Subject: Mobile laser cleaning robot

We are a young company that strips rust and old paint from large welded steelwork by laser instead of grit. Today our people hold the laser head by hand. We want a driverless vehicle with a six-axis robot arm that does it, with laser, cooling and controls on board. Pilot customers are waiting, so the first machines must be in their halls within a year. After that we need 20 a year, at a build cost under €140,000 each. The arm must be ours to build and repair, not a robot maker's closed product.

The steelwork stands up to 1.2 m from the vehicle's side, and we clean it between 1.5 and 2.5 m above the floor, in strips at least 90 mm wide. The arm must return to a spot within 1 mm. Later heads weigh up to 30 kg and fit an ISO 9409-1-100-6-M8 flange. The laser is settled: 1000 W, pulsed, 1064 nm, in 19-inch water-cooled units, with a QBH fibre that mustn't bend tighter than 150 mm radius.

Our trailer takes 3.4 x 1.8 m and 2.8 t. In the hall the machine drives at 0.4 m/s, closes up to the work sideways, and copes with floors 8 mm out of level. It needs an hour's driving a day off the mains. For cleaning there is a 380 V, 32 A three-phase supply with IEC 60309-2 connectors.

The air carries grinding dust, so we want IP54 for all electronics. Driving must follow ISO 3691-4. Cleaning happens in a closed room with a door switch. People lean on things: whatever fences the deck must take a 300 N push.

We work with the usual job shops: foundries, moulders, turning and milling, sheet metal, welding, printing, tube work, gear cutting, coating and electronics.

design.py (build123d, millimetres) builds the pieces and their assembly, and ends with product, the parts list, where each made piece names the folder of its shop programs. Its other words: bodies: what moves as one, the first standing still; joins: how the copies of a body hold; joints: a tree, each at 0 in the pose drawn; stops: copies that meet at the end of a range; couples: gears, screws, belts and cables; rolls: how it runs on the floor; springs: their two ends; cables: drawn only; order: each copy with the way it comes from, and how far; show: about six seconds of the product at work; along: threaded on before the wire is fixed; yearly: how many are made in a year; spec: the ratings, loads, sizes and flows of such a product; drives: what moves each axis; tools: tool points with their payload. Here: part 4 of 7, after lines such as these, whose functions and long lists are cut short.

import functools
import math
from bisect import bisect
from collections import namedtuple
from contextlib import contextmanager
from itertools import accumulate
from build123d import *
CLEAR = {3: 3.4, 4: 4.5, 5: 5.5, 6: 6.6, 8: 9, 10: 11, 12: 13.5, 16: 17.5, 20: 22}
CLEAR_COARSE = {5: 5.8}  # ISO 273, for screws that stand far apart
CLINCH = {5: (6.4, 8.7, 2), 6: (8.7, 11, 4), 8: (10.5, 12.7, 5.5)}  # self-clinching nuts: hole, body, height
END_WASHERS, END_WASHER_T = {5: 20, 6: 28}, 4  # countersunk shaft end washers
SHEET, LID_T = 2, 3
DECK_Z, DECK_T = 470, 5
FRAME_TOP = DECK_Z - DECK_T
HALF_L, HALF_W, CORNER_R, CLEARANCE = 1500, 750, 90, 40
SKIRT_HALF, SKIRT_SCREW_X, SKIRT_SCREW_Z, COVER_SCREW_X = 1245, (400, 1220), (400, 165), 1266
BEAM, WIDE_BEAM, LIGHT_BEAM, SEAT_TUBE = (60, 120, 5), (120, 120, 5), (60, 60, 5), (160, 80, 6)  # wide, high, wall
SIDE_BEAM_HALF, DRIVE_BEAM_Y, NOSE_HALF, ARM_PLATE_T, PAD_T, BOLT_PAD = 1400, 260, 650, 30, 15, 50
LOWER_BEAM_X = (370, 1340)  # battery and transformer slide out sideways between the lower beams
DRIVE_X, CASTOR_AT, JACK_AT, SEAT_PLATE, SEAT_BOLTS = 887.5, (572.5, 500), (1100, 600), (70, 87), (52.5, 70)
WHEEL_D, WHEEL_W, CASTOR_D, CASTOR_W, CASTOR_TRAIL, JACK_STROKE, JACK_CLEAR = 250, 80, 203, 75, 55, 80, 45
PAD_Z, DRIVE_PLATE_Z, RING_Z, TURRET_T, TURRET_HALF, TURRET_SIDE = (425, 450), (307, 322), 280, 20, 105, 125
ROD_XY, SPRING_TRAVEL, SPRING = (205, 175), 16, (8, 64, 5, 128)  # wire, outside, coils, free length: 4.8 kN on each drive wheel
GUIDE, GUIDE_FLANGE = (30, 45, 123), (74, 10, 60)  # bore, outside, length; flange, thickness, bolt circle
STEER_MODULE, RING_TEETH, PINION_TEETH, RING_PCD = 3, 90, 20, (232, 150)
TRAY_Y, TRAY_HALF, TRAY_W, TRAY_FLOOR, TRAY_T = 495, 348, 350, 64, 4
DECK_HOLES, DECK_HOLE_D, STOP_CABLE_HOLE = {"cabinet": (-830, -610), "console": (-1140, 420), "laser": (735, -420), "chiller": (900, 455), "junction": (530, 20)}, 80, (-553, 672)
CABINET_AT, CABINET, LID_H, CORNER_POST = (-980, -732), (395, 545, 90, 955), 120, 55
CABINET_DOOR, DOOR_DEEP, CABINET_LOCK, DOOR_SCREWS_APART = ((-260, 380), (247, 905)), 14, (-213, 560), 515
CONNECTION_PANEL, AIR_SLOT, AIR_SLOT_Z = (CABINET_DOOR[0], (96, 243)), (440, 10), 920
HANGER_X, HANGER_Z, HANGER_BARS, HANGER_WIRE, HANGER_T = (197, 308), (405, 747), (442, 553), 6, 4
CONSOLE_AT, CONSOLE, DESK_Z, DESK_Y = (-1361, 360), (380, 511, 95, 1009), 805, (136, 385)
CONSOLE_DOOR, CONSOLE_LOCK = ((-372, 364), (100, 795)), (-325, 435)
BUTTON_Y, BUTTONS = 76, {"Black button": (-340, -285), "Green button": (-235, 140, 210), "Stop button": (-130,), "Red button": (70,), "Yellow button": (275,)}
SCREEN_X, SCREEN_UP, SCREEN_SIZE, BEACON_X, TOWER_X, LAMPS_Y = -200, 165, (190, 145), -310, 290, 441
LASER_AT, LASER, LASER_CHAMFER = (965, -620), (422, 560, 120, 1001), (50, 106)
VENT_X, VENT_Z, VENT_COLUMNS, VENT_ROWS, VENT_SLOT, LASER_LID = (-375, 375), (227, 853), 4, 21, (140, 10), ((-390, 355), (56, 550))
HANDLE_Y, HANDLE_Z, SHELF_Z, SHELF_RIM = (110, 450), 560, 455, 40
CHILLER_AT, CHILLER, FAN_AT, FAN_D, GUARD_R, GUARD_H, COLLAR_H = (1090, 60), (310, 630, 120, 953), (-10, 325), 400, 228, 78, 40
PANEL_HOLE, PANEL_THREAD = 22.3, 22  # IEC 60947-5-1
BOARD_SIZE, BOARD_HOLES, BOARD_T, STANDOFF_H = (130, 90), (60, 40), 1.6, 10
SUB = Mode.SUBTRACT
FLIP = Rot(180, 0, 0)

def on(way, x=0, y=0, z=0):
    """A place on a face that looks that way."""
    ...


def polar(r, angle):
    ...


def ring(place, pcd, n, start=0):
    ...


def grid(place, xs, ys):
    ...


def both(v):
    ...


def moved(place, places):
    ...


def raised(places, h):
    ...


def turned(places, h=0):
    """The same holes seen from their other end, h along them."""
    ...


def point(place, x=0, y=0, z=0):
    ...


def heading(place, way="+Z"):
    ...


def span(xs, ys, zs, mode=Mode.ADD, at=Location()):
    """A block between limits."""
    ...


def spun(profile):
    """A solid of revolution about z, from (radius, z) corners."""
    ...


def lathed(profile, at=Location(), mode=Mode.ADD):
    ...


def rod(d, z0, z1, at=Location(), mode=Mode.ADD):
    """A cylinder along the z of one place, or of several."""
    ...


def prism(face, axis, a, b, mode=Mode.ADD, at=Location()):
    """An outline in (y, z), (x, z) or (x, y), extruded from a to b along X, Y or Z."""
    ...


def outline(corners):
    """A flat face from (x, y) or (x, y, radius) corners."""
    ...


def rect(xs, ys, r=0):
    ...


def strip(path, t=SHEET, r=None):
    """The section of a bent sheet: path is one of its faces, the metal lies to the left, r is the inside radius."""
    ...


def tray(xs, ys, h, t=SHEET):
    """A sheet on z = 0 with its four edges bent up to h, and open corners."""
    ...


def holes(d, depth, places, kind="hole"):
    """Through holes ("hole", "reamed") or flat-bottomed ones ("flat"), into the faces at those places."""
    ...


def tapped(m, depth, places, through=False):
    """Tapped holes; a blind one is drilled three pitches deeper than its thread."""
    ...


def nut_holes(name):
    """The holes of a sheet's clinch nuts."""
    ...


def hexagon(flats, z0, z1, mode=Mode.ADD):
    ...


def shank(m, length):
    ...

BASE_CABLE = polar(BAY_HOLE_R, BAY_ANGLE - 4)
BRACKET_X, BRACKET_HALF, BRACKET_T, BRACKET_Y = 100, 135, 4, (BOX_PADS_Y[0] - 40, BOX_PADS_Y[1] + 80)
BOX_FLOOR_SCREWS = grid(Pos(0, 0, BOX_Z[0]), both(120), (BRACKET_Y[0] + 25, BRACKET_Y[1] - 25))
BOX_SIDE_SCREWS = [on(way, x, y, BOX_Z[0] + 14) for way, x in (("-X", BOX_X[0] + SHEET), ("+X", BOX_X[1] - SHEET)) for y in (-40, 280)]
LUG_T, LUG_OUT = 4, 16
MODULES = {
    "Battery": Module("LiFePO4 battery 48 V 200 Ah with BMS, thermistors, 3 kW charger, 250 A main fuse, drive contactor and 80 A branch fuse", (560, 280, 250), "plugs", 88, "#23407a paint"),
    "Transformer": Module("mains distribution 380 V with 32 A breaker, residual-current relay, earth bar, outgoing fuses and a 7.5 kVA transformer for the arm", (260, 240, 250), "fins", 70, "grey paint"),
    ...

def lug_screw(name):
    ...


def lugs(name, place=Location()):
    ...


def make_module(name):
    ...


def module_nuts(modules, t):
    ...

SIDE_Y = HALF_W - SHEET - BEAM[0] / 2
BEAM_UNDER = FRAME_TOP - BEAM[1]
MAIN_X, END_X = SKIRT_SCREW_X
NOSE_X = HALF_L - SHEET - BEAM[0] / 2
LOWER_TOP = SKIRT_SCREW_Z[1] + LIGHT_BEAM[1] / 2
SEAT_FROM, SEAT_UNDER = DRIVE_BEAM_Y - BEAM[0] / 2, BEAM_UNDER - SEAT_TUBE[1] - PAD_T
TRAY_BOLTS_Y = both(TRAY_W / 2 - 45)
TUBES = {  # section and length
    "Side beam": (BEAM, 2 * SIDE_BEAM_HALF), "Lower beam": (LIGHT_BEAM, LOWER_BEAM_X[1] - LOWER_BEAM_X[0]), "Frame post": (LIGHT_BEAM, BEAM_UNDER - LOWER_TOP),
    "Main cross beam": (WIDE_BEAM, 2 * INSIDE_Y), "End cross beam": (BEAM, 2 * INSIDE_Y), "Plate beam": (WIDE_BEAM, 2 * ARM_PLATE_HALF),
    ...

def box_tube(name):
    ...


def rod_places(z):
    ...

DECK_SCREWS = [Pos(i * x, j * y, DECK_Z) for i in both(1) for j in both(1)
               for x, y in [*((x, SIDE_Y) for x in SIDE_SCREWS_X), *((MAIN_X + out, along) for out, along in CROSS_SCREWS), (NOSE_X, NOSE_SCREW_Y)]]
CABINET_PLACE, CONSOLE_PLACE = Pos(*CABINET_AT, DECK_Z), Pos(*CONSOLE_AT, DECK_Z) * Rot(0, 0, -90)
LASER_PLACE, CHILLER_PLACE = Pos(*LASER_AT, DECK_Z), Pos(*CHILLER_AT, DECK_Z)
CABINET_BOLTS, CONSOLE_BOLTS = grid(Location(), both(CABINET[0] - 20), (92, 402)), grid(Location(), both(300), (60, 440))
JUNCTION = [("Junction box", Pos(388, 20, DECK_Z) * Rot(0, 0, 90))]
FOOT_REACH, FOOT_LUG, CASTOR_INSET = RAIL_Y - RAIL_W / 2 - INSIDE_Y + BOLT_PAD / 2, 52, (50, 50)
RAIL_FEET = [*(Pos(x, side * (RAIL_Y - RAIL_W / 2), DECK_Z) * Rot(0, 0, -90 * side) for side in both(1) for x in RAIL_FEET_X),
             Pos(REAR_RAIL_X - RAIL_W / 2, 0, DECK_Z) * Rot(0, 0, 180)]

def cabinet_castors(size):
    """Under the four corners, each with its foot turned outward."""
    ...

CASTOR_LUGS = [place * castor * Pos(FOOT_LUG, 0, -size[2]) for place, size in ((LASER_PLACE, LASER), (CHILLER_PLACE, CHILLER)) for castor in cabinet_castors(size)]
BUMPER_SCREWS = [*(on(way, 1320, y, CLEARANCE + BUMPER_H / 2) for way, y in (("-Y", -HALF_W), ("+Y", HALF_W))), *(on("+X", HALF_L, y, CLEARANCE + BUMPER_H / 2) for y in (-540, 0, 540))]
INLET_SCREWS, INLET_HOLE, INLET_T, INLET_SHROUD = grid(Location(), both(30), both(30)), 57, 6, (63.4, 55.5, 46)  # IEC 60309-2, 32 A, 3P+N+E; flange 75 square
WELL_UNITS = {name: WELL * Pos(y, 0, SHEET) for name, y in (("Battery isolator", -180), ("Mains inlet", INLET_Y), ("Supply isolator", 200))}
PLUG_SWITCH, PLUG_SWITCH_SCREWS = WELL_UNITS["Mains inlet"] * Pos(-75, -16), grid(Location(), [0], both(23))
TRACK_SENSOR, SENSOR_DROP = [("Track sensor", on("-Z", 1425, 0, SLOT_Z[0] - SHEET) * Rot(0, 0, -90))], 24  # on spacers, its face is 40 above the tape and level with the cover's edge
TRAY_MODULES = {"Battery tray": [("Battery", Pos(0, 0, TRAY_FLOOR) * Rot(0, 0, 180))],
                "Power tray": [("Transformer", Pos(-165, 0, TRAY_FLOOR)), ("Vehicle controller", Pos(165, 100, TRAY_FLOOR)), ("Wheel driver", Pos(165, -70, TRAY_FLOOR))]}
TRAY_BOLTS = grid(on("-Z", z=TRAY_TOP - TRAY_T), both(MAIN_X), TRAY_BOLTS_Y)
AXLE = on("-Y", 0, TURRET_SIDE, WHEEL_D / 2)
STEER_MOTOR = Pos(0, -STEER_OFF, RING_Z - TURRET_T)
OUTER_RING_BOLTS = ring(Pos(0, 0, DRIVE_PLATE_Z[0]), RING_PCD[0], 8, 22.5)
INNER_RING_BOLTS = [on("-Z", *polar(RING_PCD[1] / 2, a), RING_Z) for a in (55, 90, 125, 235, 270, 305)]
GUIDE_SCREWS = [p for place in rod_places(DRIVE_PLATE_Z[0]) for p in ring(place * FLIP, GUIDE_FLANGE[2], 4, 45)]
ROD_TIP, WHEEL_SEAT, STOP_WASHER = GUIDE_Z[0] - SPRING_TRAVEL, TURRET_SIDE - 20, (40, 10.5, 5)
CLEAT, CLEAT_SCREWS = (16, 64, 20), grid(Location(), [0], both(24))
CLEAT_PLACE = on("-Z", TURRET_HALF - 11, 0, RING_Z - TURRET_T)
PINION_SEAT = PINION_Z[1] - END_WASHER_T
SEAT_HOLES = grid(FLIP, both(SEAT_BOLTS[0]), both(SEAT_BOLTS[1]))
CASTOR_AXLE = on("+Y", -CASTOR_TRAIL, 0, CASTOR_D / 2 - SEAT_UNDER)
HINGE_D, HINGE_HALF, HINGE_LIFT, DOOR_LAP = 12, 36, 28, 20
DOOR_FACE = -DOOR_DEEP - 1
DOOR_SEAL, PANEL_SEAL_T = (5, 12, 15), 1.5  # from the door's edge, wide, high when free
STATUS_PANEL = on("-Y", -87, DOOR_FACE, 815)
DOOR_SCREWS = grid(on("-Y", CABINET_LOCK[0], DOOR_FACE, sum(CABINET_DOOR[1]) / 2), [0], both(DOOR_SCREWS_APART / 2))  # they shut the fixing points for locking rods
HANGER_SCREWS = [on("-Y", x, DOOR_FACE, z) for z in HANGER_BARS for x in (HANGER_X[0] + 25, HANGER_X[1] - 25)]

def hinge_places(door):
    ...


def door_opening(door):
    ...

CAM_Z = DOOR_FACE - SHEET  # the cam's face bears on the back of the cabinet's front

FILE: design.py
CAM_RAMP = (8, 3)  # wide and deep, on both edges: it draws the door on to its seal


def make_lock_housing():
    with BuildPart() as housing:
        rod(PANEL_THREAD, -12, 0)
        prism(rect(both(16), (-115, 28), 12), "Z", 0, 6)
        rod(12.06, -12, 6, mode=SUB)
    return housing.part


def make_lock_handle():
    with BuildPart() as handle:
        prism(rect(both(10), (-105, 14), 8), "Z", 6.05, 16)
        rod(12, CAM_Z, 6.05)
        span(both(4), both(4), (CAM_Z - 4, CAM_Z))
    return handle.part


def make_lock_cam():
    with BuildPart() as cam:
        prism(rect((-45, 11), both(10), 6), "Z", CAM_Z - 4, CAM_Z)
        for side in both(1):
            prism(outline([(side * (10 - CAM_RAMP[0]), CAM_Z), (side * 10, CAM_Z), (side * 10, CAM_Z - CAM_RAMP[1])]), "X", -45, -14, SUB)
        span(both(4), both(4), (CAM_Z - 4, CAM_Z), SUB)
    return cam.part


HOOK_R, HOOK_OUT, HOOK_UP = 14, 58, 40


def make_hanger_wire():
    with BuildPart() as wire:
        with BuildLine(Plane.YZ) as path:
            FilletPolyline((0, HANGER_Z[1]), (0, HANGER_Z[0]), (-HOOK_OUT, HANGER_Z[0]), (-HOOK_OUT, HANGER_Z[0] + HOOK_UP), radius=HOOK_R)
        with BuildSketch(Plane.XY.offset(HANGER_Z[1])):
            Circle(HANGER_WIRE / 2)
        sweep()
    return wire.part


def make_hanger_bar():
    half = (HANGER_X[1] - HANGER_X[0]) / 2
    with BuildPart() as bar:
        prism(rect(both(half + 5), both(9), 2), "Z", 0, HANGER_T)
        holes(CLEAR[5], HANGER_T, grid(Pos(0, 0, HANGER_T), both(half - 25), [0]))
    return bar.part


# ---------------------------------------------------------------- robot cabinet
RETURN, PLATE_HALF, PLATE_OFF, PLATE_SHEET = 25, (285, 280), 22, 3
UP = Rot(0, 0, 90)
CABINET_PLATE, CONSOLE_PLATE = on("-Y", 60, CABINET[1] - SHEET, 565), on("-Y", 0, CONSOLE[1] - SHEET, 440)
PLATE_SCREWS = grid(Location(), both(PLATE_HALF[0] - 12), both(PLATE_HALF[1] - 40))
ON_PLATE = Pos(0, 0, PLATE_OFF + PLATE_SHEET)
PLATE_MODULES = {
    "Drive plate panel": [(name, ON_PLATE * Pos(x, y) * UP) for name, x, y in (("Mains filter", -195, 110), ("Supply module", -90, 110), ("Servo pack", 35, 110), ("Servo pack", 160, 110),
                                                                               ("Contactor", -205, -165), ("Power supply", -130, -165), ("Robot computer", -5, -165))],
    "Control panel": [(name, ON_PLATE * Pos(x, y) * UP) for name, x, y in (("Scan card", -140, 90), ("Safety controller", 20, 90), ("Power supply", 160, 90), ("Contactor", -140, -150), ("Air valve", -10, -150))],
}
BOARD_PLACE = ON_PLATE * Pos(160, -165)
BOARD_SCREWS = grid(Location(), both(BOARD_HOLES[0]), both(BOARD_HOLES[1]))
RESISTOR = [("Braking resistor", Pos(0, 380, CABINET[3] - 15 + SHEET))]
RESISTOR_HOLE = RESISTOR[0][1] * Pos(0, -110)
MAIN_SWITCH = on("-Y", -296, 0, 850)
# IP54: two filter fans blow in at the back and keep the room above the shop's pressure; the air leaves through a filter behind the slots of each side.
# Door, connection panel and cable holes have seals, and seams and open corners are filled with seam sealer
CABINET_FANS, FAN_OPENING, FAN_FLANGE = [on("+Y", -305, CABINET[1], z) for z in (230, 410)], 125, 154
FAN_SCREWS = grid(Location(), both(69), both(69))
FILTER_SIZE, FILTER_DEEP, FILTER_RIM, MAT_T = (both(232), (315, 421)), 22, 6, 10
CABINET_LEADS = (14, 4, 7, 7, 6, 6, 6, 6, 12, 12, 12, 8, 8, 8)  # through the floor: mains, earth, safety, five buses, six motors
LID_SCREWS = [on(way, x, y, CABINET[3] + 18) for way, x, y in (("+Y", -250, CABINET[1]), ("+Y", 250, CABINET[1]), ("+X", CABINET[0], 120), ("+X", CABINET[0], 420))]
SIDE_COVER, COVER_SLOT = ((45, CABINET[1] - 45), (135, 895)), ([110], [338], (170, 22))
CONNECTION = on("-Y", sum(CONNECTION_PANEL[0]) / 2, 0, sum(CONNECTION_PANEL[1]) / 2)
CONNECTION_SCREWS, CONNECTION_OPENING = grid(CONNECTION, both(295), both(42)), (280, 46)
SIDE_COVER_SCREWS = grid(Location(), both(CABINET[1] / 2 - 60), both(365))
FILTER_THREADS = raised(SIDE_COVER_SCREWS[1::2], -SHEET)  # a cover's upper screws hold the filter behind the wall
SIDE_COVERS = [Pos(side * CABINET[0], CABINET[1] / 2, sum(SIDE_COVER[1]) / 2) * Rot(0, 0, 90 * side) * on("-Y") for side in both(1)]


def local(place, spot):
    """A deck hole in a cabinet's own coordinates."""
    return point(place.inverse(), *spot, DECK_Z)[:2]


def pan(size, z, high, front=2 * SHEET, back=SHEET):
    """A tray that fits between a cabinet's walls."""
    with BuildPart() as sheet:
        tray(both(size[0] - SHEET), (front, size[1] - back), high)
    add(Pos(0, 0, z) * sheet.part)


def slots(place, xs, ys, size):
    slot = Solid.extrude(rect(both(size[0] / 2), both(size[1] / 2), size[1] / 2), (0, 0, -SHEET))
    add([p * slot for p in grid(place, xs, ys)], mode=SUB)


def evenly(n, pitch):
    return [(k - (n - 1) / 2) * pitch for k in range(n)]


def make_cabinet_shell():
    """Sides and back from one blank, with returns at the front; the left one shows as a corner post, and the front laps on to it."""
    half, depth, under, top = CABINET
    with BuildPart() as case:
        prism(strip([(half - RETURN, SHEET), (half, SHEET), (half, depth), (-half, depth), (-half, SHEET), (CORNER_POST + 15 - half, SHEET)]), "Z", under, top)
        nut_holes("Cabinet shell")
        for fan in CABINET_FANS:
            prism(rect(*[both(FAN_OPENING / 2)] * 2, 10), "Z", -SHEET, 0, SUB, fan)
        for side in SIDE_COVERS:
            slots(side, [0], [AIR_SLOT_Z - sum(SIDE_COVER[1]) / 2], AIR_SLOT)
            slots(side, *COVER_SLOT)
            holes(CLEAR[5], SHEET, moved(side, SIDE_COVER_SCREWS[1::2]))
    return case.part


def make_cabinet_front():
    with BuildPart() as front:
        prism(rect((CORNER_POST - CABINET[0], CABINET[0]), CABINET[2:], 2) - door_opening(CABINET_DOOR), "Y", 0, SHEET)
        prism(rect(*map(both, CONNECTION_OPENING), 8), "Z", -SHEET, 0, SUB, CONNECTION)
        holes(PANEL_HOLE, SHEET, [MAIN_SWITCH])
        nut_holes("Cabinet front")
    return front.part


def make_connection_panel():
    """Covers the opening under the door through which the leads are pulled in."""
    with BuildPart() as panel:
        prism(rect(*CONNECTION_PANEL, 3), "Y", -SHEET, 0)
        holes(CLEAR[5], SHEET, raised(CONNECTION_SCREWS, SHEET))
    return panel.part


def make_panel_seal():
    """Sealing tape round that opening, at its free thickness: the panel squeezes it by a quarter."""
    with BuildPart() as seal:
        prism(rect(*(both(half + 26) for half in CONNECTION_OPENING), 3) - rect(*map(both, CONNECTION_OPENING), 8), "Z", -PANEL_SEAL_T / 3, PANEL_SEAL_T, at=CONNECTION)
        rod(CLINCH[5][0], *both(SHEET), CONNECTION_SCREWS, SUB)
    return seal.part


def make_cabinet_floor():
    top = Pos(0, 0, CABINET[2] + SHEET)
    with BuildPart() as floor:
        pan(CABINET, CABINET[2], RETURN)
        holes(CLEAR[8], SHEET, moved(top, CABINET_BOLTS))
        holes(DECK_HOLE_D, SHEET, [top * Pos(*local(CABINET_PLACE, DECK_HOLES["cabinet"]))])
    return floor.part


def make_cabinet_roof():
    with BuildPart() as roof:
        pan(CABINET, CABINET[3] - 15, 45)
        nut_holes("Cabinet roof")
        holes(40, SHEET, [RESISTOR_HOLE])
    return roof.part


def make_cabinet_lid():
    with BuildPart() as lid:
        with BuildPart(mode=Mode.PRIVATE) as sheet:
            tray(both(CABINET[0]), (-CABINET[1], 0), LID_H - 2)
        add(on("-Z", z=CABINET[3] + LID_H) * sheet.part)
        holes(CLEAR[5], SHEET, LID_SCREWS)
        slots(on("+Y", 0, CABINET[1], CABINET[3] + 75), evenly(4, 130), evenly(3, 16), (100, 8))
    return lid.part


def make_cabinet_foot():
    with BuildPart() as foot:
        box_tube("Cabinet foot")
        holes(CLEAR[8], CABINET[2], [Pos(p.position.Y - CABINET[1] / 2, 0) for p in CABINET_BOLTS[:2]])
    return foot.part


def make_side_cover():
    (y0, y1), (z0, z1) = SIDE_COVER
    with BuildPart() as cover:
        prism(rect(both((y1 - y0) / 2), both((z1 - z0) / 2), 10), "Z", 0, SHEET)
        holes(CLEAR[5], SHEET, raised(SIDE_COVER_SCREWS, SHEET))
        slots(Pos(0, 0, SHEET), *COVER_SLOT)
    return cover.part


def make_mounting_panel(name):
    (x, y), t = PLATE_HALF, PLATE_SHEET
    with BuildPart() as panel:
        prism(strip([(-x, 0), (30 - x, 0), (30 - x, PLATE_OFF), (x - 30, PLATE_OFF), (x - 30, 0), (x, 0)], t), "Y", -y, y)
        holes(CLEAR[5], t, raised(PLATE_SCREWS, t))
        nut_holes(name)
        tapped(3, t, moved(BOARD_PLACE, BOARD_SCREWS), through=True)
    return panel.part


def make_output_board():
    """Six 24 V outputs: for the brakes in the robot cabinet, for the lamps and the air valve in the console."""
    with BuildPart() as board:
        prism(rect(both(BOARD_SIZE[0] / 2), both(BOARD_SIZE[1] / 2)), "Z", 0, BOARD_T)
        rod(3.2, 0, BOARD_T, BOARD_SCREWS, SUB)
    return board.part


def make_standoff():
    with BuildPart() as standoff:
        hexagon(5.5, 0, STANDOFF_H)
        rod(3, -6, 0)
        rod(3, STANDOFF_H - 7, STANDOFF_H, mode=SUB)
    return standoff.part


def make_cabinet_fan():
    """Its louvred hood, which holds the mat, lies outside the wall, and the fan inside."""
    half = FAN_OPENING / 2
    with BuildPart() as fan:
        prism(rect(*[both(FAN_FLANGE / 2)] * 2, 6), "Z", 0, LUG_T)
        prism(rect(*[both(half + 2)] * 2, 14), "Z", LUG_T, LUG_T + MAT_T + SHEET)
        prism(rect(*[both(half)] * 2, 12), "Z", LUG_T, LUG_T + MAT_T, SUB)
        slots(Pos(0, 0, LUG_T + MAT_T + SHEET), [0], evenly(10, 11), (112, 8))
        rod(118, -38, 0)
        rod(112, -38, LUG_T, mode=SUB)
        rod(50, -36, -2)
        for k in range(7):
            span((20, 57), both(1), both(13), at=Pos(0, 0, -19) * Rot(0, 0, 360 * k / 7) * Rot(45, 0, 0))
        add([wire_ring(r, -39, 2) for r in range(10, 55, 9)])
        for turn in both(45):
            span(both(58), both(1), (-39, -37.5), at=Rot(0, 0, turn))
        rod(CLEAR[5], 0, LUG_T, FAN_SCREWS, SUB)
    return fan.part


def make_inlet_mat():
    with BuildPart() as mat:
        prism(rect(*[both(FAN_OPENING / 2)] * 2, 12), "Z", LUG_T, LUG_T + MAT_T)
    return mat.part


def filter_outline(inset):
    (x0, x1), (y0, y1) = FILTER_SIZE
    return rect((x0 + inset, x1 - inset), (y0 + inset, y1 - inset), 3)


def make_outlet_filter():
    """About the middle of a side cover; the mat lies between two threaded lugs and a lip, and is pulled out from inside."""
    back, (left, right) = -SHEET - FILTER_DEEP, FILTER_SIZE[0]
    with BuildPart() as cassette:
        prism(filter_outline(0) - filter_outline(FILTER_RIM), "Z", back, -SHEET)
        prism(filter_outline(0) - filter_outline(2 * FILTER_RIM), "Z", back, back + 2)
        for thread, end in zip(FILTER_THREADS, (left, right)):
            x, y, _ = point(thread)
            span(sorted((end, x - math.copysign(7, x))), (y - 7, y + 7), (back + 2 + MAT_T, -SHEET))
        rod(5, -9, 0, FILTER_THREADS, SUB)
    return cassette.part


def make_outlet_mat():
    with BuildPart() as mat:
        prism(filter_outline(FILTER_RIM), "Z", -FILTER_DEEP, MAT_T - FILTER_DEEP)
    return mat.part


# ---------------------------------------------------------------- console
LIP = 26
# Through the floor's membrane seal, in the order of their lanes; seams and open corners are filled as in the robot cabinet
CONSOLE_LEADS = (12, 12, 8, 7, 4, 5, 4, 5, 4, 5, 5, 5, 5, 4, 4, 5, 5, 5, 6, 7, 6, 7, 6, 6, 6, 6, 5, 6, 5, 5, 5)
DESK_SLOPE = math.degrees(math.atan2(CONSOLE[3] - DESK_Z, DESK_Y[1] - DESK_Y[0]))
DESK = Pos(0, DESK_Y[0], DESK_Z) * Rot(DESK_SLOPE, 0, 0)
SCREEN = DESK * Pos(SCREEN_X, SCREEN_UP)
DESK_FITTINGS = {name: DESK * Pos(x, 70) for name, x in (("Mode selector", 140), ("Network socket", 210), ("Pendant socket", 280))}
SCREEN_SCREWS = grid(SCREEN, both(SCREEN_SIZE[0] / 2 - 9), both(SCREEN_SIZE[1] / 2 - 9))
BEACON, TOWER = Pos(BEACON_X, LAMPS_Y, CONSOLE[3]), Pos(TOWER_X, LAMPS_Y, CONSOLE[3])


def console_profile():
    half, depth, under, top = CONSOLE
    return [(depth, under), (depth, top), (DESK_Y[1], top), (DESK_Y[0], DESK_Z), (0, DESK_Z), (0, DESK_Z - LIP)]


def make_console_hood():
    with BuildPart() as hood:
        prism(strip(console_profile()), "X", *both(CONSOLE[0] - SHEET))
        holes(PANEL_HOLE, SHEET, [BEACON, TOWER, *DESK_FITTINGS.values(), *(Pos(x, BUTTON_Y, DESK_Z) for xs in BUTTONS.values() for x in xs)])
        prism(rect(both(SCREEN_SIZE[0] / 2 - 18), both(SCREEN_SIZE[1] / 2 - 18), 3), "Z", -SHEET, 0, SUB, SCREEN)
        holes(CLEAR[5], SHEET, SCREEN_SCREWS)
        nut_holes("Console hood")
    return hood.part


def make_console_side():
    back, *bends, _ = console_profile()
    with BuildPart() as side:
        prism(outline([back, *((*c, 2 * SHEET) for c in bends), (0, CONSOLE[2])]), "X", 0, SHEET)
    return side.part


def make_console_front():
    with BuildPart() as front:
        prism(rect(both(CONSOLE[0] - SHEET), (CONSOLE[2], DESK_Z - LIP)) - door_opening(CONSOLE_DOOR), "Y", 0, SHEET)
    return front.part


def console_floor_holes(z):
    holes(CLEAR[8], SHEET, moved(Pos(0, 0, z), CONSOLE_BOLTS))
    holes(DECK_HOLE_D, SHEET, [Pos(*local(CONSOLE_PLACE, DECK_HOLES["console"]), z)])


def make_console_floor():
    with BuildPart() as floor:
        pan(CONSOLE, CONSOLE[2], 20, SHEET)
        console_floor_holes(CONSOLE[2] + SHEET)
    return floor.part


def make_console_plinth():
    with BuildPart() as plinth:
        with BuildPart(mode=Mode.PRIVATE) as sheet:
            tray(both(CONSOLE[0]), (-CONSOLE[1], 0), CONSOLE[2])
        add(on("-Z", z=CONSOLE[2]) * sheet.part)
        console_floor_holes(CONSOLE[2])
    return plinth.part


def make_touch_screen():
    w, h = SCREEN_SIZE[0] / 2, SCREEN_SIZE[1] / 2
    with BuildPart() as screen:
        prism(rect(both(w), both(h), 5), "Z", 0, 9)
        prism(rect(both(w - 19), both(h - 19), 4), "Z", -32, 0)
        prism(rect(both(w - 16), both(h - 16), 1), "Z", 8.5, 9, SUB)
        rod(5, 0, 7, grid(Location(), both(w - 9), both(h - 9)), SUB)
    return screen.part


# ---------------------------------------------------------------- laser cabinet
VENT_MIDDLE = on("-Y", sum(VENT_X) / 2, 0, sum(VENT_Z) / 2)
VENT_HALF = ((VENT_X[1] - VENT_X[0]) / 2, (VENT_Z[1] - VENT_Z[0]) / 2)
VENT_SCREWS = grid(VENT_MIDDLE, both(VENT_HALF[0] - 12), both(VENT_HALF[1] - 100))
LASER_LID_SCREWS = grid(Pos(0, 0, LASER[3]), (LASER_LID[0][0] + 12, LASER_LID[0][1] - 12), (LASER_LID[1][0] + 40, LASER_LID[1][1] - 40))
LASER_SIDE_SCREWS = {"shelf": [(y, SHELF_Z + SHELF_RIM / 2) for y in (40, 500)], "back": [(LASER[1] - 14, z) for z in (220, 880)]}
LASER_FITTINGS = {"Key switch": [(175, 835)], "Hose union": [(440, 290), (440, 230)]}
LASER_MODULES = {"floor": [("Laser supply", Pos(110, 275, LASER[2] + SHEET) * Rot(0, 0, -90))], "shelf": [("Laser module", Pos(110, 275, SHELF_Z + SHEET) * Rot(0, 0, -90))]}
SHELF_HOLE, SHELF_HOLE_D = (-245, 195), 160
CASTOR_SCREWS = grid(Location(), [0], both(26))
HANDLE_SCREWS = grid(Location(), [0], both(52))


def laser_profile():
    half, depth, under, top = LASER
    return [(depth, top - LIP), (depth, top), (LASER_CHAMFER[0], top), (0, top - LASER_CHAMFER[1]), (0, under)]


def laser_sides(spots, inset=0):
    return [on(way, side * (LASER[0] - inset), *spot) for way, side in (("-X", -1), ("+X", 1)) for spot in spots]


def make_laser_hood():
    (x0, x1), (y0, y1) = LASER_LID
    with BuildPart() as hood:
        prism(strip(laser_profile()), "X", *both(LASER[0] - SHEET))
        prism(rect(both(VENT_HALF[0] - 25), both(VENT_HALF[1] - 25), 10), "Z", -SHEET, 0, SUB, VENT_MIDDLE)
        prism(rect((x0 + 25, x1 - 25), (y0 + 25, y1 - 25), 10), "Z", LASER[3] - SHEET, LASER[3], SUB)
        nut_holes("Laser hood")
    return hood.part


def make_laser_side(fittings):
    _, *bends, front = laser_profile()
    at = lambda spots: [on("+X", SHEET, *spot) for spot in spots]
    with BuildPart() as side:
        prism(outline([(LASER[1], LASER[2]), *((*c, 2 * SHEET) for c in bends), front]), "X", 0, SHEET)
        holes(CLEAR[5], SHEET, at(LASER_SIDE_SCREWS["shelf"] + LASER_SIDE_SCREWS["back"]))
        for place in at([(y, HANDLE_Z) for y in HANDLE_Y]):
            prism(rect(both(46), both(41), 12), "Z", -SHEET, 0, SUB, place)
        nut_holes("Laser left side" if fittings else "Laser right side")
        if fittings:
            holes(PANEL_HOLE, SHEET, at([spot for spots in LASER_FITTINGS.values() for spot in spots]))
    return side.part


def castor_holes(size):
    holes(CLEAR[8], SHEET, [castor * p * Pos(0, 0, SHEET) for castor in cabinet_castors(size) for p in CASTOR_SCREWS])


def make_laser_floor():
    with BuildPart() as floor:
        pan(LASER, LASER[2], 20, SHEET, 0)
        castor_holes(LASER)
        nut_holes("Laser floor")
        holes(DECK_HOLE_D, SHEET, [Pos(*local(LASER_PLACE, DECK_HOLES["laser"]), LASER[2] + SHEET)])
    return floor.part


def make_laser_shelf():
    with BuildPart() as shelf:
        pan(LASER, SHELF_Z, SHELF_RIM, 8, 32)
        nut_holes("Laser shelf")
        holes(SHELF_HOLE_D, SHEET, [Pos(*SHELF_HOLE, SHELF_Z + SHEET)])
    return shelf.part


def make_laser_back():
    half, depth, under, top = LASER
    with BuildPart() as back:
        with BuildPart(mode=Mode.PRIVATE) as sheet:
            tray(both(half - SHEET), (under + 21, top - LIP - 1), RETURN)
        add(on("-Y", 0, depth) * sheet.part)
        nut_holes("Laser back")
        slots(on("+Y", 0, depth, 820), evenly(4, 170), evenly(5, 24), VENT_SLOT)
    return back.part


def make_vent_panel():
    with BuildPart() as panel:
        prism(rect(VENT_X, VENT_Z, 4), "Y", -SHEET, 0)
        holes(CLEAR[5], SHEET, raised(VENT_SCREWS, SHEET))
        slots(VENT_MIDDLE * Pos(0, -25, SHEET), evenly(VENT_COLUMNS, 172), evenly(VENT_ROWS, 24), VENT_SLOT)
    return panel.part


def make_laser_lid():
    with BuildPart() as lid:
        prism(rect(*LASER_LID, 4), "Z", LASER[3], LASER[3] + SHEET)
        holes(CLEAR[5], SHEET, raised(LASER_LID_SCREWS, SHEET))
    return lid.part


def make_recessed_handle():
    with BuildPart() as handle:
        prism(rect(both(56), both(61), 30), "Z", 0, 3)
        prism(rect(both(45), both(40), 13), "Z", -24, 0)
        prism(rect(both(42), both(37), 11), "Z", -21, 3, SUB)
        rod(CLEAR[5], 0, 3, HANDLE_SCREWS, SUB)
    return handle.part


def make_levelling_castor():
    """Its foot is screwed down, so the wheel hangs clear."""
    high = LASER[2]
    with BuildPart() as castor:
        prism(rect(both(38), both(38), 8), "Z", -12, 0)
        prism(outline([(-34, -12), (-48, -70, 10), (-10, -88, 8), (34, -70, 8), (34, -12)]), "Y", *both(17))
        rod(64, -14, 14, on("+Y", -24, 0, 36 - high))
        rod(22, 4 - high, -60, Pos(20, 0))
        prism(rect((-4, FOOT_LUG + 14), both(22), 14), "Z", -high, 7 - high)
        rod(8, -12, 0, CASTOR_SCREWS, SUB)
        rod(CLEAR[8], -high, 8 - high, Pos(FOOT_LUG, 0), SUB)
    return castor.part


# ---------------------------------------------------------------- chiller
FAN, FAN_THROAT = Pos(*FAN_AT, CHILLER[3]), FAN_D + 14
FAN_LEAD = FAN * Pos(0, GUARD_R + 30)
GUARD_FEET = ring(Location(), 2 * GUARD_R + 40, 4, 45)
CHILLER_FITTINGS = {"Chiller display": [(420, 780)], "Pressure gauge": [(450, 650), (330, 650)], **{name: [(y, z) for z in (640, 560)] for name, y in (("Hose union", 200), ("Reducing union", 280))}}
TANK_FITTINGS, FILLER = {"Drain valve": (215, CHILLER[2] + SHEET + 40), "Level glass": (140, CHILLER[2] + SHEET + 310)}, Pos(-110, 75, CHILLER[3])
BEARERS_Y = (200, 470)  # under the floor
COIL_DUCT, COIL_SCREWS = (88, 26), grid(on("+Y", 0, CHILLER[1], 0), both(86), (-170, -765))  # the condenser's duct to the inlet slots: long, above the floor
CHILLER_MODULES = [(name, Pos(x, y, CHILLER[2] + SHEET)) for name, x, y in (("Chiller starter", 130, 70), ("Compressor", 160, 200), ("Water tank", -110, 215), ("Water pump", 160, 400), ("Condenser", 0, 510))]
CHILLER_SCREWS = grid(on("-Y", 0, SHEET, (CHILLER[2] + CHILLER[3]) / 2), both(CHILLER[0] - 15), both(330))
TANK_RETURNS = grid(Pos(0, 80, MODULES["Water tank"].size[2] - 10), (-10, 45), [0])  # each circuit comes back through a flow switch
FLOW_THREAD, FLOW_HOSE, FLOW_LEAD = (16, 12), Pos(0, 0, 70), on("-Y", 0, -24, 32)


def make_chiller_shell():
    """The left side and the back."""
    half, depth, under, top = CHILLER
    with BuildPart() as case:
        prism(strip([(half - RETURN, depth), (-half, depth), (-half, SHEET), (RETURN - half, SHEET)]), "Z", under, top)
        nut_holes("Chiller shell")
        holes(PANEL_HOLE, SHEET, [on("-X", -CHILLER[0], *spot) for spots in (*CHILLER_FITTINGS.values(), TANK_FITTINGS.values()) for spot in spots])
        holes(CLEAR_COARSE[5], SHEET, COIL_SCREWS)
        slots(on("+Y", 0, CHILLER[1], 480), evenly(3, 172), evenly(14, 40), (140, 20))
    return case.part


def make_chiller_side():
    half, depth, under, top = CHILLER
    with BuildPart() as side:
        prism(strip([(half - RETURN, SHEET), (half, SHEET), (half, depth), (half - RETURN, depth)]), "Z", under, top)
        nut_holes("Chiller side")
    return side.part


def coil_threads():
    """The duct's tapped holes, in the condenser's coordinates."""
    return raised(moved(dict(CHILLER_MODULES)["Condenser"].inverse(), COIL_SCREWS), -SHEET)


def make_condenser():
    """The coil with its duct, which shuts on the back wall round the inlet slots and is screwed to it: all the fan's air passes the fins."""
    (w, d, h), (long, low) = MODULES["Condenser"].size, COIL_DUCT
    back = d / 2 + long
    with BuildPart() as coil:
        add(make_module("Condenser"))
        prism(rect(both(w / 2), (low, h)) - rect(both(w / 2 - SHEET), (low + SHEET, h - SHEET)), "Y", d / 2 - 4, back)
        for z0, z1 in ((low, low + 34), (h - 28, h)):
            span(both(w / 2), (back - 8, back), (z0, z1))
        rod(5, -8, 0, coil_threads(), SUB)
    return coil.part


def make_water_tank():
    m, long = FLOW_THREAD
    with BuildPart() as tank:
        add(make_module("Water tank"))
        rod(m, -long - 4, 0, TANK_RETURNS, SUB)
    return tank.part


def make_flow_switch():
    (m, long), top = FLOW_THREAD, FLOW_HOSE.position.Z
    with BuildPart() as switch:
        lathed([*shank(m, long), (m / 2, 0), (13, 0), (13, top - 18), (9, top - 16), (9, top), (0, top)])
        hexagon(27, 0, 10)
        rod(12, -14, 0, FLOW_LEAD)
        rod(10, -long, top, mode=SUB)
    return switch.part


def make_chiller_front():
    with BuildPart() as front:
        prism(rect(both(CHILLER[0]), CHILLER[2:], 3), "Y", 0, SHEET)
        holes(CLEAR[5], SHEET, raised(CHILLER_SCREWS, SHEET))
    return front.part


def make_chiller_floor():
    with BuildPart() as floor:
        pan(CHILLER, CHILLER[2], 20)
        castor_holes(CHILLER)
        nut_holes("Chiller floor")
        holes(DECK_HOLE_D, SHEET, [Pos(*local(CHILLER_PLACE, DECK_HOLES["chiller"]), CHILLER[2] + SHEET)])
    return floor.part


def make_chiller_top():
    with BuildPart() as top:
        with BuildPart(mode=Mode.PRIVATE) as sheet:
            tray(both(CHILLER[0] - SHEET), (SHEET - CHILLER[1], -2 * SHEET), RETURN)
        add(on("-Z", z=CHILLER[3]) * sheet.part)
        holes(FAN_THROAT, SHEET, [FAN])
        holes(16, SHEET, [FAN_LEAD])
        holes(PANEL_HOLE, SHEET, [FILLER])
        nut_holes("Chiller top")
    return top.part


def wire_ring(r, z, d):
    return spun([(r + u, z + v) for u, v in (polar(d / 2, 30 + 60 * k) for k in range(6))])


def make_fan_guard():
    """The basket of wire rings, too close for a finger, with the motor hanging in its middle."""
    r, h = GUARD_R, GUARD_H
    with BuildPart() as guard:
        rod(130, h - 34, h - 6)
        rod(16, 6, h - 34)
        for a in range(45, 360, 90):
            prism(strip([(r + 30, LUG_T), (r + 4, LUG_T), (r + 4, h - 2), (r - 26, h - 2), (r - 70, h - 14), (50, h - 14)], LUG_T, 3), "Y", *both(8), at=Rot(0, 0, a))
        add([wire_ring(r - 2, h - 2, 13), *(wire_ring(r + 3, z, 5) for z in range(COLLAR_H + 3, h - 12, 15)), *(wire_ring(radius, h - 14, 5) for radius in range(78, 160, 16)),
             *(wire_ring(r - 70 + 16 * k, h - 14 + 4.4 * k, 5) for k in (1, 2, 3))])
        rod(CLEAR[5], 0, LUG_T, GUARD_FEET, SUB)
    return guard.part


def make_fan_collar():
    """The nozzle round the impeller, between the guard's legs."""
    r, throat, h = GUARD_R, FAN_THROAT / 2, COLLAR_H
    with BuildPart() as collar:
        revolve(Plane.XZ * outline([(r, 0), (r, h, 14), (throat, h), (throat, h - 1), (r - 1, h - 1, 13), (r - 1, 0)]), Axis.Z)
    return collar.part


def make_fan_impeller():
    with BuildPart() as impeller:
        rod(140, 4, GUARD_H - 34.1)
        for k in range(5):
            prism(outline([(55, -32), (FAN_D / 2 - 22, -92, 20), (FAN_D / 2 + 2, 0, 150), (FAN_D / 2 - 22, 92, 20), (55, 32)]), "Z", -1, 1, at=Pos(0, 0, 24) * Rot(0, 0, 72 * k) * Rot(16, 0, 0))
        rod(16.06, 5.9, GUARD_H, mode=SUB)
    return impeller.part


# ---------------------------------------------------------------- nuts in sheets too thin to tap: thread, sheet, and the places where the screws go in
def in_sheet(places):
    return [(5, SHEET, places)]

NUTS = {
    "Front deck": [(8, DECK_T, moved(CABINET_PLACE, CABINET_BOLTS) + moved(CONSOLE_PLACE, CONSOLE_BOLTS))],
    "Rear deck": [(8, DECK_T, CASTOR_LUGS)],
    **{name: module_nuts(modules, TRAY_T) for name, modules in TRAY_MODULES.items()},
    **{name: module_nuts(modules, PLATE_SHEET) for name, modules in PLATE_MODULES.items()},
    "Front cover": in_sheet(BUMPER_SCREWS[:2]),
    "Rear cover": in_sheet(BUMPER_SCREWS[:2]),
    "Inlet well": in_sheet([place * p for place in WELL_UNITS.values() for p in INLET_SCREWS] + moved(PLUG_SWITCH, PLUG_SWITCH_SCREWS)),
    "Cover band": in_sheet(BUMPER_SCREWS[2:]),
    "Scanner shelf": module_nuts(TRACK_SENSOR, SHEET),
    "Cabinet shell": in_sheet(moved(CABINET_PLATE, PLATE_SCREWS) + [fan * p for fan in CABINET_FANS for p in FAN_SCREWS] + [c * p for c in SIDE_COVERS for p in SIDE_COVER_SCREWS[::2]]),
    "Cabinet roof": in_sheet(raised(LID_SCREWS, -SHEET)) + module_nuts(RESISTOR, SHEET),
    "Cabinet front": in_sheet(CONNECTION_SCREWS),
    "Cabinet door": in_sheet(HANGER_SCREWS + DOOR_SCREWS),
    "Console hood": in_sheet(moved(CONSOLE_PLATE, PLATE_SCREWS)),
    "Laser hood": in_sheet(VENT_SCREWS + LASER_LID_SCREWS),
    **{name: in_sheet([on(way, x, y, HANDLE_Z) * p for y in HANDLE_Y for p in HANDLE_SCREWS]) for name, way, x in (("Laser left side", "-X", 0), ("Laser right side", "+X", SHEET))},
    "Laser floor": module_nuts(LASER_MODULES["floor"], SHEET),
    "Laser shelf": in_sheet(laser_sides(LASER_SIDE_SCREWS["shelf"], SHEET)) + module_nuts(LASER_MODULES["shelf"], SHEET),
    "Laser back": in_sheet(laser_sides(LASER_SIDE_SCREWS["back"], SHEET)),
    "Chiller shell": in_sheet(CHILLER_SCREWS[:2]),
    "Chiller side": in_sheet(CHILLER_SCREWS[2:]),
    "Chiller floor": module_nuts(CHILLER_MODULES, SHEET),
    "Chiller top": in_sheet(moved(FAN, GUARD_FEET)),
    "Box bracket": [(6, BRACKET_T, BOX_FLOOR_SCREWS)],
    "Box floor": in_sheet(BOX_SIDE_SCREWS),
}

# Earth studs, welded on before painting and masked; each lug points along its place's x
EARTH_STUDS = {
    "Arm plate": on("-Z", 0, 270, -ARM_PLATE_T) * Rot(0, 0, 180),
    **{name: Pos(-230, side * (TRAY_W / 2 - 15), TRAY_FLOOR) for name, side in zip(TRAY_MODULES, (1, -1))},
    "Rear cover": on("-X", HALF_L - SHEET, 420, 280) * Rot(0, 0, 180),
    "Cabinet floor": Pos(320, 122, CABINET[2] + SHEET) * Rot(0, 0, 180),
    "Console floor": Pos(110, 221, CONSOLE[2] + SHEET) * Rot(0, 0, 180),
    "Laser floor": Pos(-230, 370, LASER[2] + SHEET) * Rot(0, 0, -90),
    "Laser shelf": Pos(-230, 410, SHELF_Z + SHEET) * Rot(0, 0, -90),
    **{name: ON_PLATE * Pos(130, -250) for name in PLATE_MODULES},
    "Chiller floor": Pos(-10, 410, CHILLER[2] + SHEET) * Rot(0, 0, 180),
    **{name: on("+Y", 320, DOOR_FACE + SHEET, 330) * Rot(0, 0, 180) for name in ("Cabinet door", "Console door")},
}


# ---------------------------------------------------------------- where each copy stands, in the order of assembly
# Screws of the arm are of class 12.9; they and those of the wheels and jacks go in with thread locker; the faces round reducers and gears take liquid sealant.
# The carriers' screws take their full preload; those whose thread or bare head lies in aluminium are tightened as class 8.8.
PLACES, BODIES, JOINS, ORDER = {}, {"frame": []}, [], []
BENCHES = [ORDER]
FASTENERS = {"cap": ("Cap screw", "ISO4762"), "button": ("Button screw", "ISO7380"), "sunk": ("Sunk screw", "ISO10642"), "set": ("Set screw", "ISO4026")}
SCREWS = {}


def stand(name, places, body):
    known = PLACES.setdefault(name, [])
    names = [f"{name}-{len(known) + k + 1}" for k in range(len(places))]
    known.extend(places)
    BODIES.setdefault(body, []).extend(names)
    return names


def way_out(start, first, cabinet, *spots):
    """The moves that take a piece out of a cabinet, past spots in its coordinates; None keeps a coordinate."""
    moves, now = [first], point(cabinet.inverse(), *(Vector(start) + Vector(first)))
    for spot in spots:
        then = [old if new is None else new for old, new in zip(now, spot)]
        moves, now = moves + [heading(cabinet, tuple(b - a for a, b in zip(now, then)))], then
    return [move for move in moves if Vector(move).length > 0.01]


def fit(name, places, body="frame", way="+Z", travel=400, out=None, **how):
    """Copies of a piece, each coming from its own way (or from a vector of the product's)."""
    places = places if isinstance(places, list) else [places]
    names, steps = stand(name, places, body), {}
    for copy, place in zip(names, places):
        toward = tuple(heading(place, way) if isinstance(way, str) else way)
        if out:
            BENCHES[-1].append({"put": [copy], "path": way_out(point(place), [v * travel for v in toward], *out)})
        else:
            steps.setdefault(toward, []).append(copy)
    BENCHES[-1].extend({"put": put, **(how or {"from": list(toward), "travel": travel})} for toward, put in steps.items())
    return names


def unit(parts, place, way="+Z", travel=400, out=None):
    """The parts of one bought unit, as (name, body) or (name, body, place in the unit), in one step."""
    names = [stand(name, [place * own[0] if own else place], body)[0] for name, body, *own in parts]
    toward = heading(place, way)
    BENCHES[-1].append({"put": names, **({"path": way_out(point(place), [v * travel for v in toward], *out)} if out else {"from": toward, "travel": travel})})
    return names


def screw(kind, m, length, places, body="frame", lift=0, out=None, travel=0):
    name = f"{FASTENERS[kind][0]} M{m}x{length}"
    SCREWS[name] = f"{FASTENERS[kind][1]} M{m}x{length}"
    return fit(name, raised(places, lift), body, travel=travel or length + 5, out=out)


@contextmanager
def aside(name, toward, travel, first=None):
    """What is built on the bench, then put on as one."""
    BENCHES.append([])
    yield
    steps = BENCHES.pop()
    BENCHES[-1].extend([{"group": name, "steps": steps}, {"put": [f"@{name}"], **({"path": [first, [v * travel for v in toward]]} if first else {"from": list(toward), "travel": travel})}])


def join(how, these, those):
    JOINS.extend([a, b, how] for a in these for b in those)


def pair(how, these, those):
    JOINS.extend([a, b, how] for a, b in zip(these, those))


EARTHS = {}


def prepared(name, place, body="frame", way="+Z", travel=400, free="+Z"):
    """A sheet with its nuts and earth stud, set on the bench; those behind a flange come in from the sheet's free side."""
    along, batches = Vector(heading(place, free)), {}
    for m, t, spots in NUTS.get(name, []):
        for spot in turned(moved(place, spots), -t):
            batches.setdefault((f"Clinch nut M{m}", *heading(spot)), []).append(spot)
    if name in EARTH_STUDS:
        EARTHS[name] = place * EARTH_STUDS[name]
        batches[("Earth stud", *heading(EARTHS[name]))] = [EARTHS[name]]
    with aside(f"{name.lower()} {len(PLACES.get(name, [])) + 1} with nuts", heading(place, way), travel):
        sheet = fit(name, place, body)
        for (piece, *out), spots in batches.items():
            path = [[40 * v for v in out], *[list(1200 * along)] * (abs(along.dot(Vector(out))) < 0.5)]
            join("press" if piece.startswith("Clinch") else "weld", fit(piece, spots, body, path=path), sheet)
    return sheet


def earth(name, body="frame", out=None):
    fit("Earth lug", EARTHS[name] * Pos(0, 0, 1), body, travel=30, out=out)
    fit("Earth nut", EARTHS[name] * Pos(0, 0, 2), body, travel=30, out=out)


def bush(hole, places, sheet, body="frame", out=None):
    join("press", fit(f"Cable bush {hole}", places, body, travel=30, out=out), sheet)


def floor_fittings(name, hole, place, size, floor, out):
    """The earth lead's lug, and the bush over the deck's hole."""
    earth(name, out=out)
    bush(DECK_HOLE_D, place * Pos(*local(place, DECK_HOLES[hole]), size[2] + SHEET), floor, out=out)


def end_washer(m, place, body):
    fit(f"End washer M{m}", place, body, travel=30)
    screw("sunk", m, 16, [place], body, END_WASHER_T)


def mount(modules, place=Location(), travel=300):
    for name, at in modules:
        fit(name, place * at, travel=travel)
        screw("cap", lug_screw(name), 2 * lug_screw(name), lugs(name, place * at), lift=LUG_T)


def nutted(name, places, body="frame", out=None):
    fit(name, places, body, travel=60)
    fit("Panel nut", turned(places, -SHEET), body, travel=50, out=out)


def bearing(size, place, fixed, turning, housing, way="+Z"):
    outer, inner = unit([(f"Bearing {size} outer", fixed), (f"Bearing {size} inner", turning)], place, way, 100)
    join("press", [outer], housing)
    return [inner]


JOINTS, COUPLES, DRIVES, STOPS = [], [], [], []


def joint(name, parent, moves, place, way="+Z", kind="hinge", **more):
    JOINTS.append({"name": name, "type": kind, "on": parent, "moves": moves, "at": point(place), "axis": heading(place, way), **more})


UPWARD, DOWNWARD = (0, 0, 1), (0, 0, -1)
HALVES = [Location(), Rot(0, 0, 180)]
ACROSS = Rot(0, 0, 90)

# The frame, MAG-welded
with aside("frame weldment", UPWARD, 100):
    with aside("arm seat", UPWARD, 100):  # welded first, then faced and drilled, while it still fits the router
        arm_plate = prepared("Arm plate", Pos(0, 0, FRAME_TOP))
        plate_beams = fit("Plate beam", [h * Pos(0, MAIN_X, FRAME_TOP) for h in HALVES])
        main_beams = fit("Main cross beam", [h * Pos(MAIN_X, 0, FRAME_TOP) * ACROSS for h in HALVES])
    drive_beams = fit("Drive beam", [h * Pos(MAIN_X + (WIDE_BEAM[0] + TUBES["Drive beam"][1]) / 2, y, FRAME_TOP) for h in HALVES for y in both(DRIVE_BEAM_Y)])
    drive_pads = fit("Drive pad", [h * Pos(DRIVE_X, 0) for h in HALVES])
    end_beams = fit("End cross beam", [h * Pos(END_X, 0, FRAME_TOP) * ACROSS for h in HALVES])
    nose_arms = fit("Nose arm", [h * Pos((END_X + NOSE_X) / 2, y, FRAME_TOP) for h in HALVES for y in both(DRIVE_BEAM_Y)])
    nose_beams = fit("Nose beam", [h * Pos(NOSE_X, 0, FRAME_TOP) * ACROSS for h in HALVES])
    side_beams = fit("Side beam", [h * Pos(0, -SIDE_Y, FRAME_TOP) for h in HALVES])
    seat_spots = [(i * x, j, y) for j in both(1) for i in both(1) for x, y in (CASTOR_AT, JACK_AT)]
    wheel_seats = fit("Wheel seat", [Pos(x, j * (SEAT_FROM + TUBES["Wheel seat"][1] / 2), BEAM_UNDER) * Rot(0, 0, 90 * j) for x, j, y in seat_spots], way="-Z")
    wheel_pads = fit("Wheel pad", [Pos(x, j * y, SEAT_UNDER) for x, j, y in seat_spots], way="-Z")
    tray_pads = fit("Bolt pad", [Pos(x, side * TRAY_Y + y, BEAM_UNDER) for x in (MAIN_X, -MAIN_X) for side in both(1) for y in TRAY_BOLTS_Y], way="-Z")
    rail_pads = fit("Bolt pad", [p * Pos(FOOT_REACH, 0, -DECK_T) for p in RAIL_FEET])
    posts = fit("Frame post", [h * Pos(i * x + LIGHT_BEAM[1] / 2, -SIDE_Y, (BEAM_UNDER + LOWER_TOP) / 2) * Rot(0, 90, 0) for h in HALVES for i in both(1) for x in SKIRT_SCREW_X], way=DOWNWARD)
    lower_beams = fit("Lower beam", [h * Pos(0, -SIDE_Y, SKIRT_SCREW_Z[1]) * Rot(0, turn, 0) * Pos(sum(LOWER_BEAM_X) / 2, 0, LIGHT_BEAM[1] / 2) for h in HALVES for turn in (180, 0)], way=DOWNWARD)
join("weld", arm_plate, plate_beams + main_beams)
join("weld", main_beams, plate_beams + side_beams)
join("weld", end_beams, side_beams)
for k in range(2):
    join("weld", drive_beams[2 * k:2 * k + 2], [main_beams[k], end_beams[k], drive_pads[k]])
    join("weld", nose_arms[2 * k:2 * k + 2], [end_beams[k], nose_beams[k]])
    join("weld", posts[4 * k:4 * k + 4] + wheel_seats[4 * k:4 * k + 4] + rail_pads[3 * k:3 * k + 3], [side_beams[k]])
    join("weld", tray_pads[4 * k:4 * k + 4], [main_beams[k]])
join("weld", rail_pads[6:], nose_beams[:1])
pair("weld", posts, [beam for beam in lower_beams for _ in range(2)])
pair("weld", wheel_pads, wheel_seats)
pair("weld", wheel_seats, [drive_beams[k] for k in (3, 3, 0, 0, 2, 2, 1, 1)])
earth("Arm plate")
bush(DECK_HOLE_D, on("-Z", *BASE_CABLE, FRAME_TOP - ARM_PLATE_T), arm_plate)

# Two sprung, steered drive wheels
WHEELS = []
for end, x in (("front", -DRIVE_X), ("rear", DRIVE_X)):
    here, bogie, turret, wheel, pinion = Pos(x, 0), f"{end} bogie", f"{end} turret", f"{end} wheel", f"{end} pinion"
    rods = fit("Guide rod", moved(here, rod_places(0)), way="-Z", travel=60)
    fit("Drive spring", moved(here, rod_places(DRIVE_PLATE_Z[1])), way="-Z", travel=200)
    with aside(f"{end} drive", DOWNWARD, 500):
        join("weld", fit("Turret top", here, turret), fit("Turret side", here, turret, "-Z"))
        outer, inner = unit([("Slewing outer ring", bogie), ("Slewing inner ring", turret)], here)
        screw("cap", 8, 35, moved(here, INNER_RING_BOLTS), turret, TURRET_T)
        fit("Cable cleat", here * CLEAT_PLACE, turret, travel=60)
        screw("cap", 5, 30, moved(here * CLEAT_PLACE, CLEAT_SCREWS), turret, CLEAT[2])
        traction = unit([("Wheel motor case", turret), ("Wheel motor output", wheel)], here * AXLE, "-Z")
        screw("cap", 10, 30, ring(here * AXLE * FLIP, 165, 4, 45), turret, 12)
        tyre = fit("Drive wheel", here * AXLE * Pos(0, 0, TURRET_SIDE), wheel)
        screw("cap", 10, 30, ring(here * AXLE, 76, 6), wheel, WHEEL_SEAT + 12)
        toothed = Rot(0, 0, 90 + 180 / PINION_TEETH)
        steering = unit([("Steering motor case", turret), ("Steering motor shaft", pinion, toothed)], here * STEER_MOTOR, "-Z")
        screw("cap", 6, 20, ring(here * STEER_MOTOR * FLIP, 100, 4, 45), turret, 10)
        gear = fit("Steering pinion", here * STEER_MOTOR * toothed, pinion)
        end_washer(6, here * STEER_MOTOR * Pos(0, 0, PINION_SEAT), pinion)
        with aside(f"{end} drive plate", UPWARD, 400):
            fit("Drive plate", here, bogie)
            guides = fit("Guide bush", moved(here, rod_places(DRIVE_PLATE_Z[0])), bogie, "-Z", 100)
            screw("cap", 6, 20, moved(here, GUIDE_SCREWS), bogie, GUIDE_FLANGE[1])
        screw("cap", 8, 30, moved(here, OUTER_RING_BOLTS), bogie, DRIVE_PLATE_Z[1] - DRIVE_PLATE_Z[0])
    washers = fit("Stop washer", turned(moved(here, rod_places(ROD_TIP))), travel=30)
    screw("cap", 10, 20, turned(moved(here, rod_places(ROD_TIP))), lift=STOP_WASHER[2])
    joint(f"{end} spring", "frame", bogie, here * Pos(0, 0, DRIVE_PLATE_Z[1]), kind="slide", range=[-SPRING_TRAVEL, SPRING_TRAVEL], holds_by="load")
    STOPS += [{"joint": f"{end} spring", "at": SPRING_TRAVEL, "between": [guides[0], rods[0]]}, {"joint": f"{end} spring", "at": -SPRING_TRAVEL, "between": [guides[0], washers[0]]}]
    joint(f"{end} steering", bogie, turret, here * Pos(0, 0, RING_Z + 12), range=[-95, 95])
    joint(pinion, turret, pinion, here * STEER_MOTOR)
    joint(wheel, turret, wheel, here * AXLE * Pos(0, 0, 60), "-Z")
    COUPLES.append({"follows": pinion, "drive": f"{end} steering", "ratio": RING_TEETH / PINION_TEETH, "between": [gear[0], outer]})
    DRIVES += [{"joint": f"{end} steering", "by": steering, "rated": 250, "peak": 600, "speed": 60, "brake": True}, {"joint": wheel, "by": traction, "rated": 300, "peak": 750, "speed": 229, "brake": True}]
    WHEELS.append([wheel, tyre[0]])

# Battery, transformer and vehicle controls, in two trays
for name, y in (("Battery tray", -TRAY_Y), ("Power tray", TRAY_Y)):
    with aside(name.lower(), DOWNWARD, 400):
        prepared(name, Pos(0, y))
        earth(name)
        mount(TRAY_MODULES[name], Pos(0, y))
    screw("cap", 10, 16, moved(Pos(0, y), TRAY_BOLTS))

# Castors and jacks
for k, (x, j, y) in enumerate(seat_spots[::2]):
    here, name = Pos(x, j * y, SEAT_UNDER), f"castor {k + 1}"
    parts = unit([("Castor plate", "frame"), ("Castor fork", f"{name} fork"), ("Castor wheel", f"{name} wheel", CASTOR_AXLE)], here, "-Z")
    screw("cap", 10, 20, moved(here, SEAT_HOLES), lift=8)
    joint(f"{name} swivel", "frame", f"{name} fork", here * Pos(0, 0, -27))
    joint(f"{name} wheel", f"{name} fork", f"{name} wheel", here * CASTOR_AXLE)
    WHEELS.append([f"{name} wheel", parts[2]])
for k, (x, j, y) in enumerate(seat_spots[1::2]):
    here, name = Pos(x, j * y, SEAT_UNDER) * Rot(0, 0, 90 + 90 * j), f"jack {k + 1}"
    parts = unit([("Jack case", "frame"), ("Jack ram", name)], here, "-Z")
    screw("cap", 10, 20, moved(here, SEAT_HOLES), lift=8)
    joint(name, "frame", name, here * Pos(0, 0, -150), "-Z", "slide", range=[0, JACK_STROKE])
    DRIVES.append({"joint": name, "by": parts, "rated": 15000, "peak": 20000, "speed": 5, "brake": True})

# Deck
front_deck, _, rear_deck = prepared("Front deck", Location()), fit("Middle deck", Location()), prepared("Rear deck", Location())
screw("sunk", 5, 12, DECK_SCREWS)
for x, y in DECK_HOLES.values():
    bush(DECK_HOLE_D, Pos(x, y, DECK_Z), front_deck if x < 0 else rear_deck)
bush(16, [Pos(STOP_CABLE_HOLE[0], y, DECK_Z) for y in both(STOP_CABLE_HOLE[1])], front_deck)
fit(*JUNCTION[0])
screw("cap", 5, 8, lugs(*JUNCTION[0]), lift=LUG_T)


def hinge_pins(place, size, front):
    """They are welded on with the bare case, before it is coated."""
    join("weld", fit("Hinge pin half", moved(place, hinge_places(size)), way="-Y", travel=40), front)


def door(name, place, size, lock, opens, display=None):
    """A door on two weld-on hinges, with a quarter-turn lock; it is lowered on to its pins with the lock open."""
    body, hinges, key = name.lower(), moved(place, hinge_places(size)), place * on("-Y", lock[0], DOOR_FACE, lock[1])
    with aside(body, heading(place, "-Y"), 150, [0, 0, HINGE_LIFT]):
        leaf = prepared(name, place, body, free="+Y")
        join("weld", fit("Hinge door half", hinges, body, "+X", 40), leaf)
        earth(name, body)
        join("glue", fit(f"{name} seal", place, body, "+Y", 60), leaf)
        nutted("Lock housing", [key], body)
        join("press", fit("Lock handle", key, f"{body} lock", travel=50), fit("Lock cam", key, f"{body} lock", "-Z", 20))  # the lock's own screw holds the cam on its square
        if display:
            nutted(display, [place * STATUS_PANEL], body)
    joint(body, "frame", body, hinges[0], range=[0, opens], after={f"{body} lock": 90}, holds_by="hand")
    joint(f"{body} lock", body, f"{body} lock", key, range=[0, 90], holds_by="hand")


def mounting_panel(name, place):
    with aside(name.lower(), heading(place), 700):
        prepared(name, place)
        earth(name)
        mount(PLATE_MODULES[name], place)
        fit("Standoff", moved(place * BOARD_PLACE, BOARD_SCREWS), travel=20)
        fit("Output board", place * BOARD_PLACE * Pos(0, 0, STANDOFF_H), travel=60)
        screw("cap", 3, 6, moved(place * BOARD_PLACE, BOARD_SCREWS), lift=STANDOFF_H + BOARD_T)
    screw("cap", 5, 8, moved(place, PLATE_SCREWS), lift=PLATE_SHEET)


def lifted_in(modules, place, depth):
    """Modules that go in over the rim of a cabinet's floor."""
    for name, at in modules:
        fit(name, place * at, path=[[0, 0, 30], [0, depth, 0]])
        screw("cap", 5, 10, lugs(name, place * at), lift=LUG_T, out=(place, (None, None, 820), (0, None, None), (None, depth, None)))


def on_castors(name, floor, place, size, depth):
    castors, out = moved(place, cabinet_castors(size)), (place, (None, None, 300), (0, None, None), (None, depth, None))
    fit("Levelling castor", castors, way="-Z", travel=150)
    screw("cap", 8, 12, [c * p for c in castors for p in CASTOR_SCREWS], lift=SHEET, out=out)
    floor_fittings(f"{name.title()} floor", name, place, size, floor, out)


# Robot cabinet, MIG-stitched
here = CABINET_PLACE
by_door = (here, (None, 150, None), (0, 150, 500), (None, -200, None))
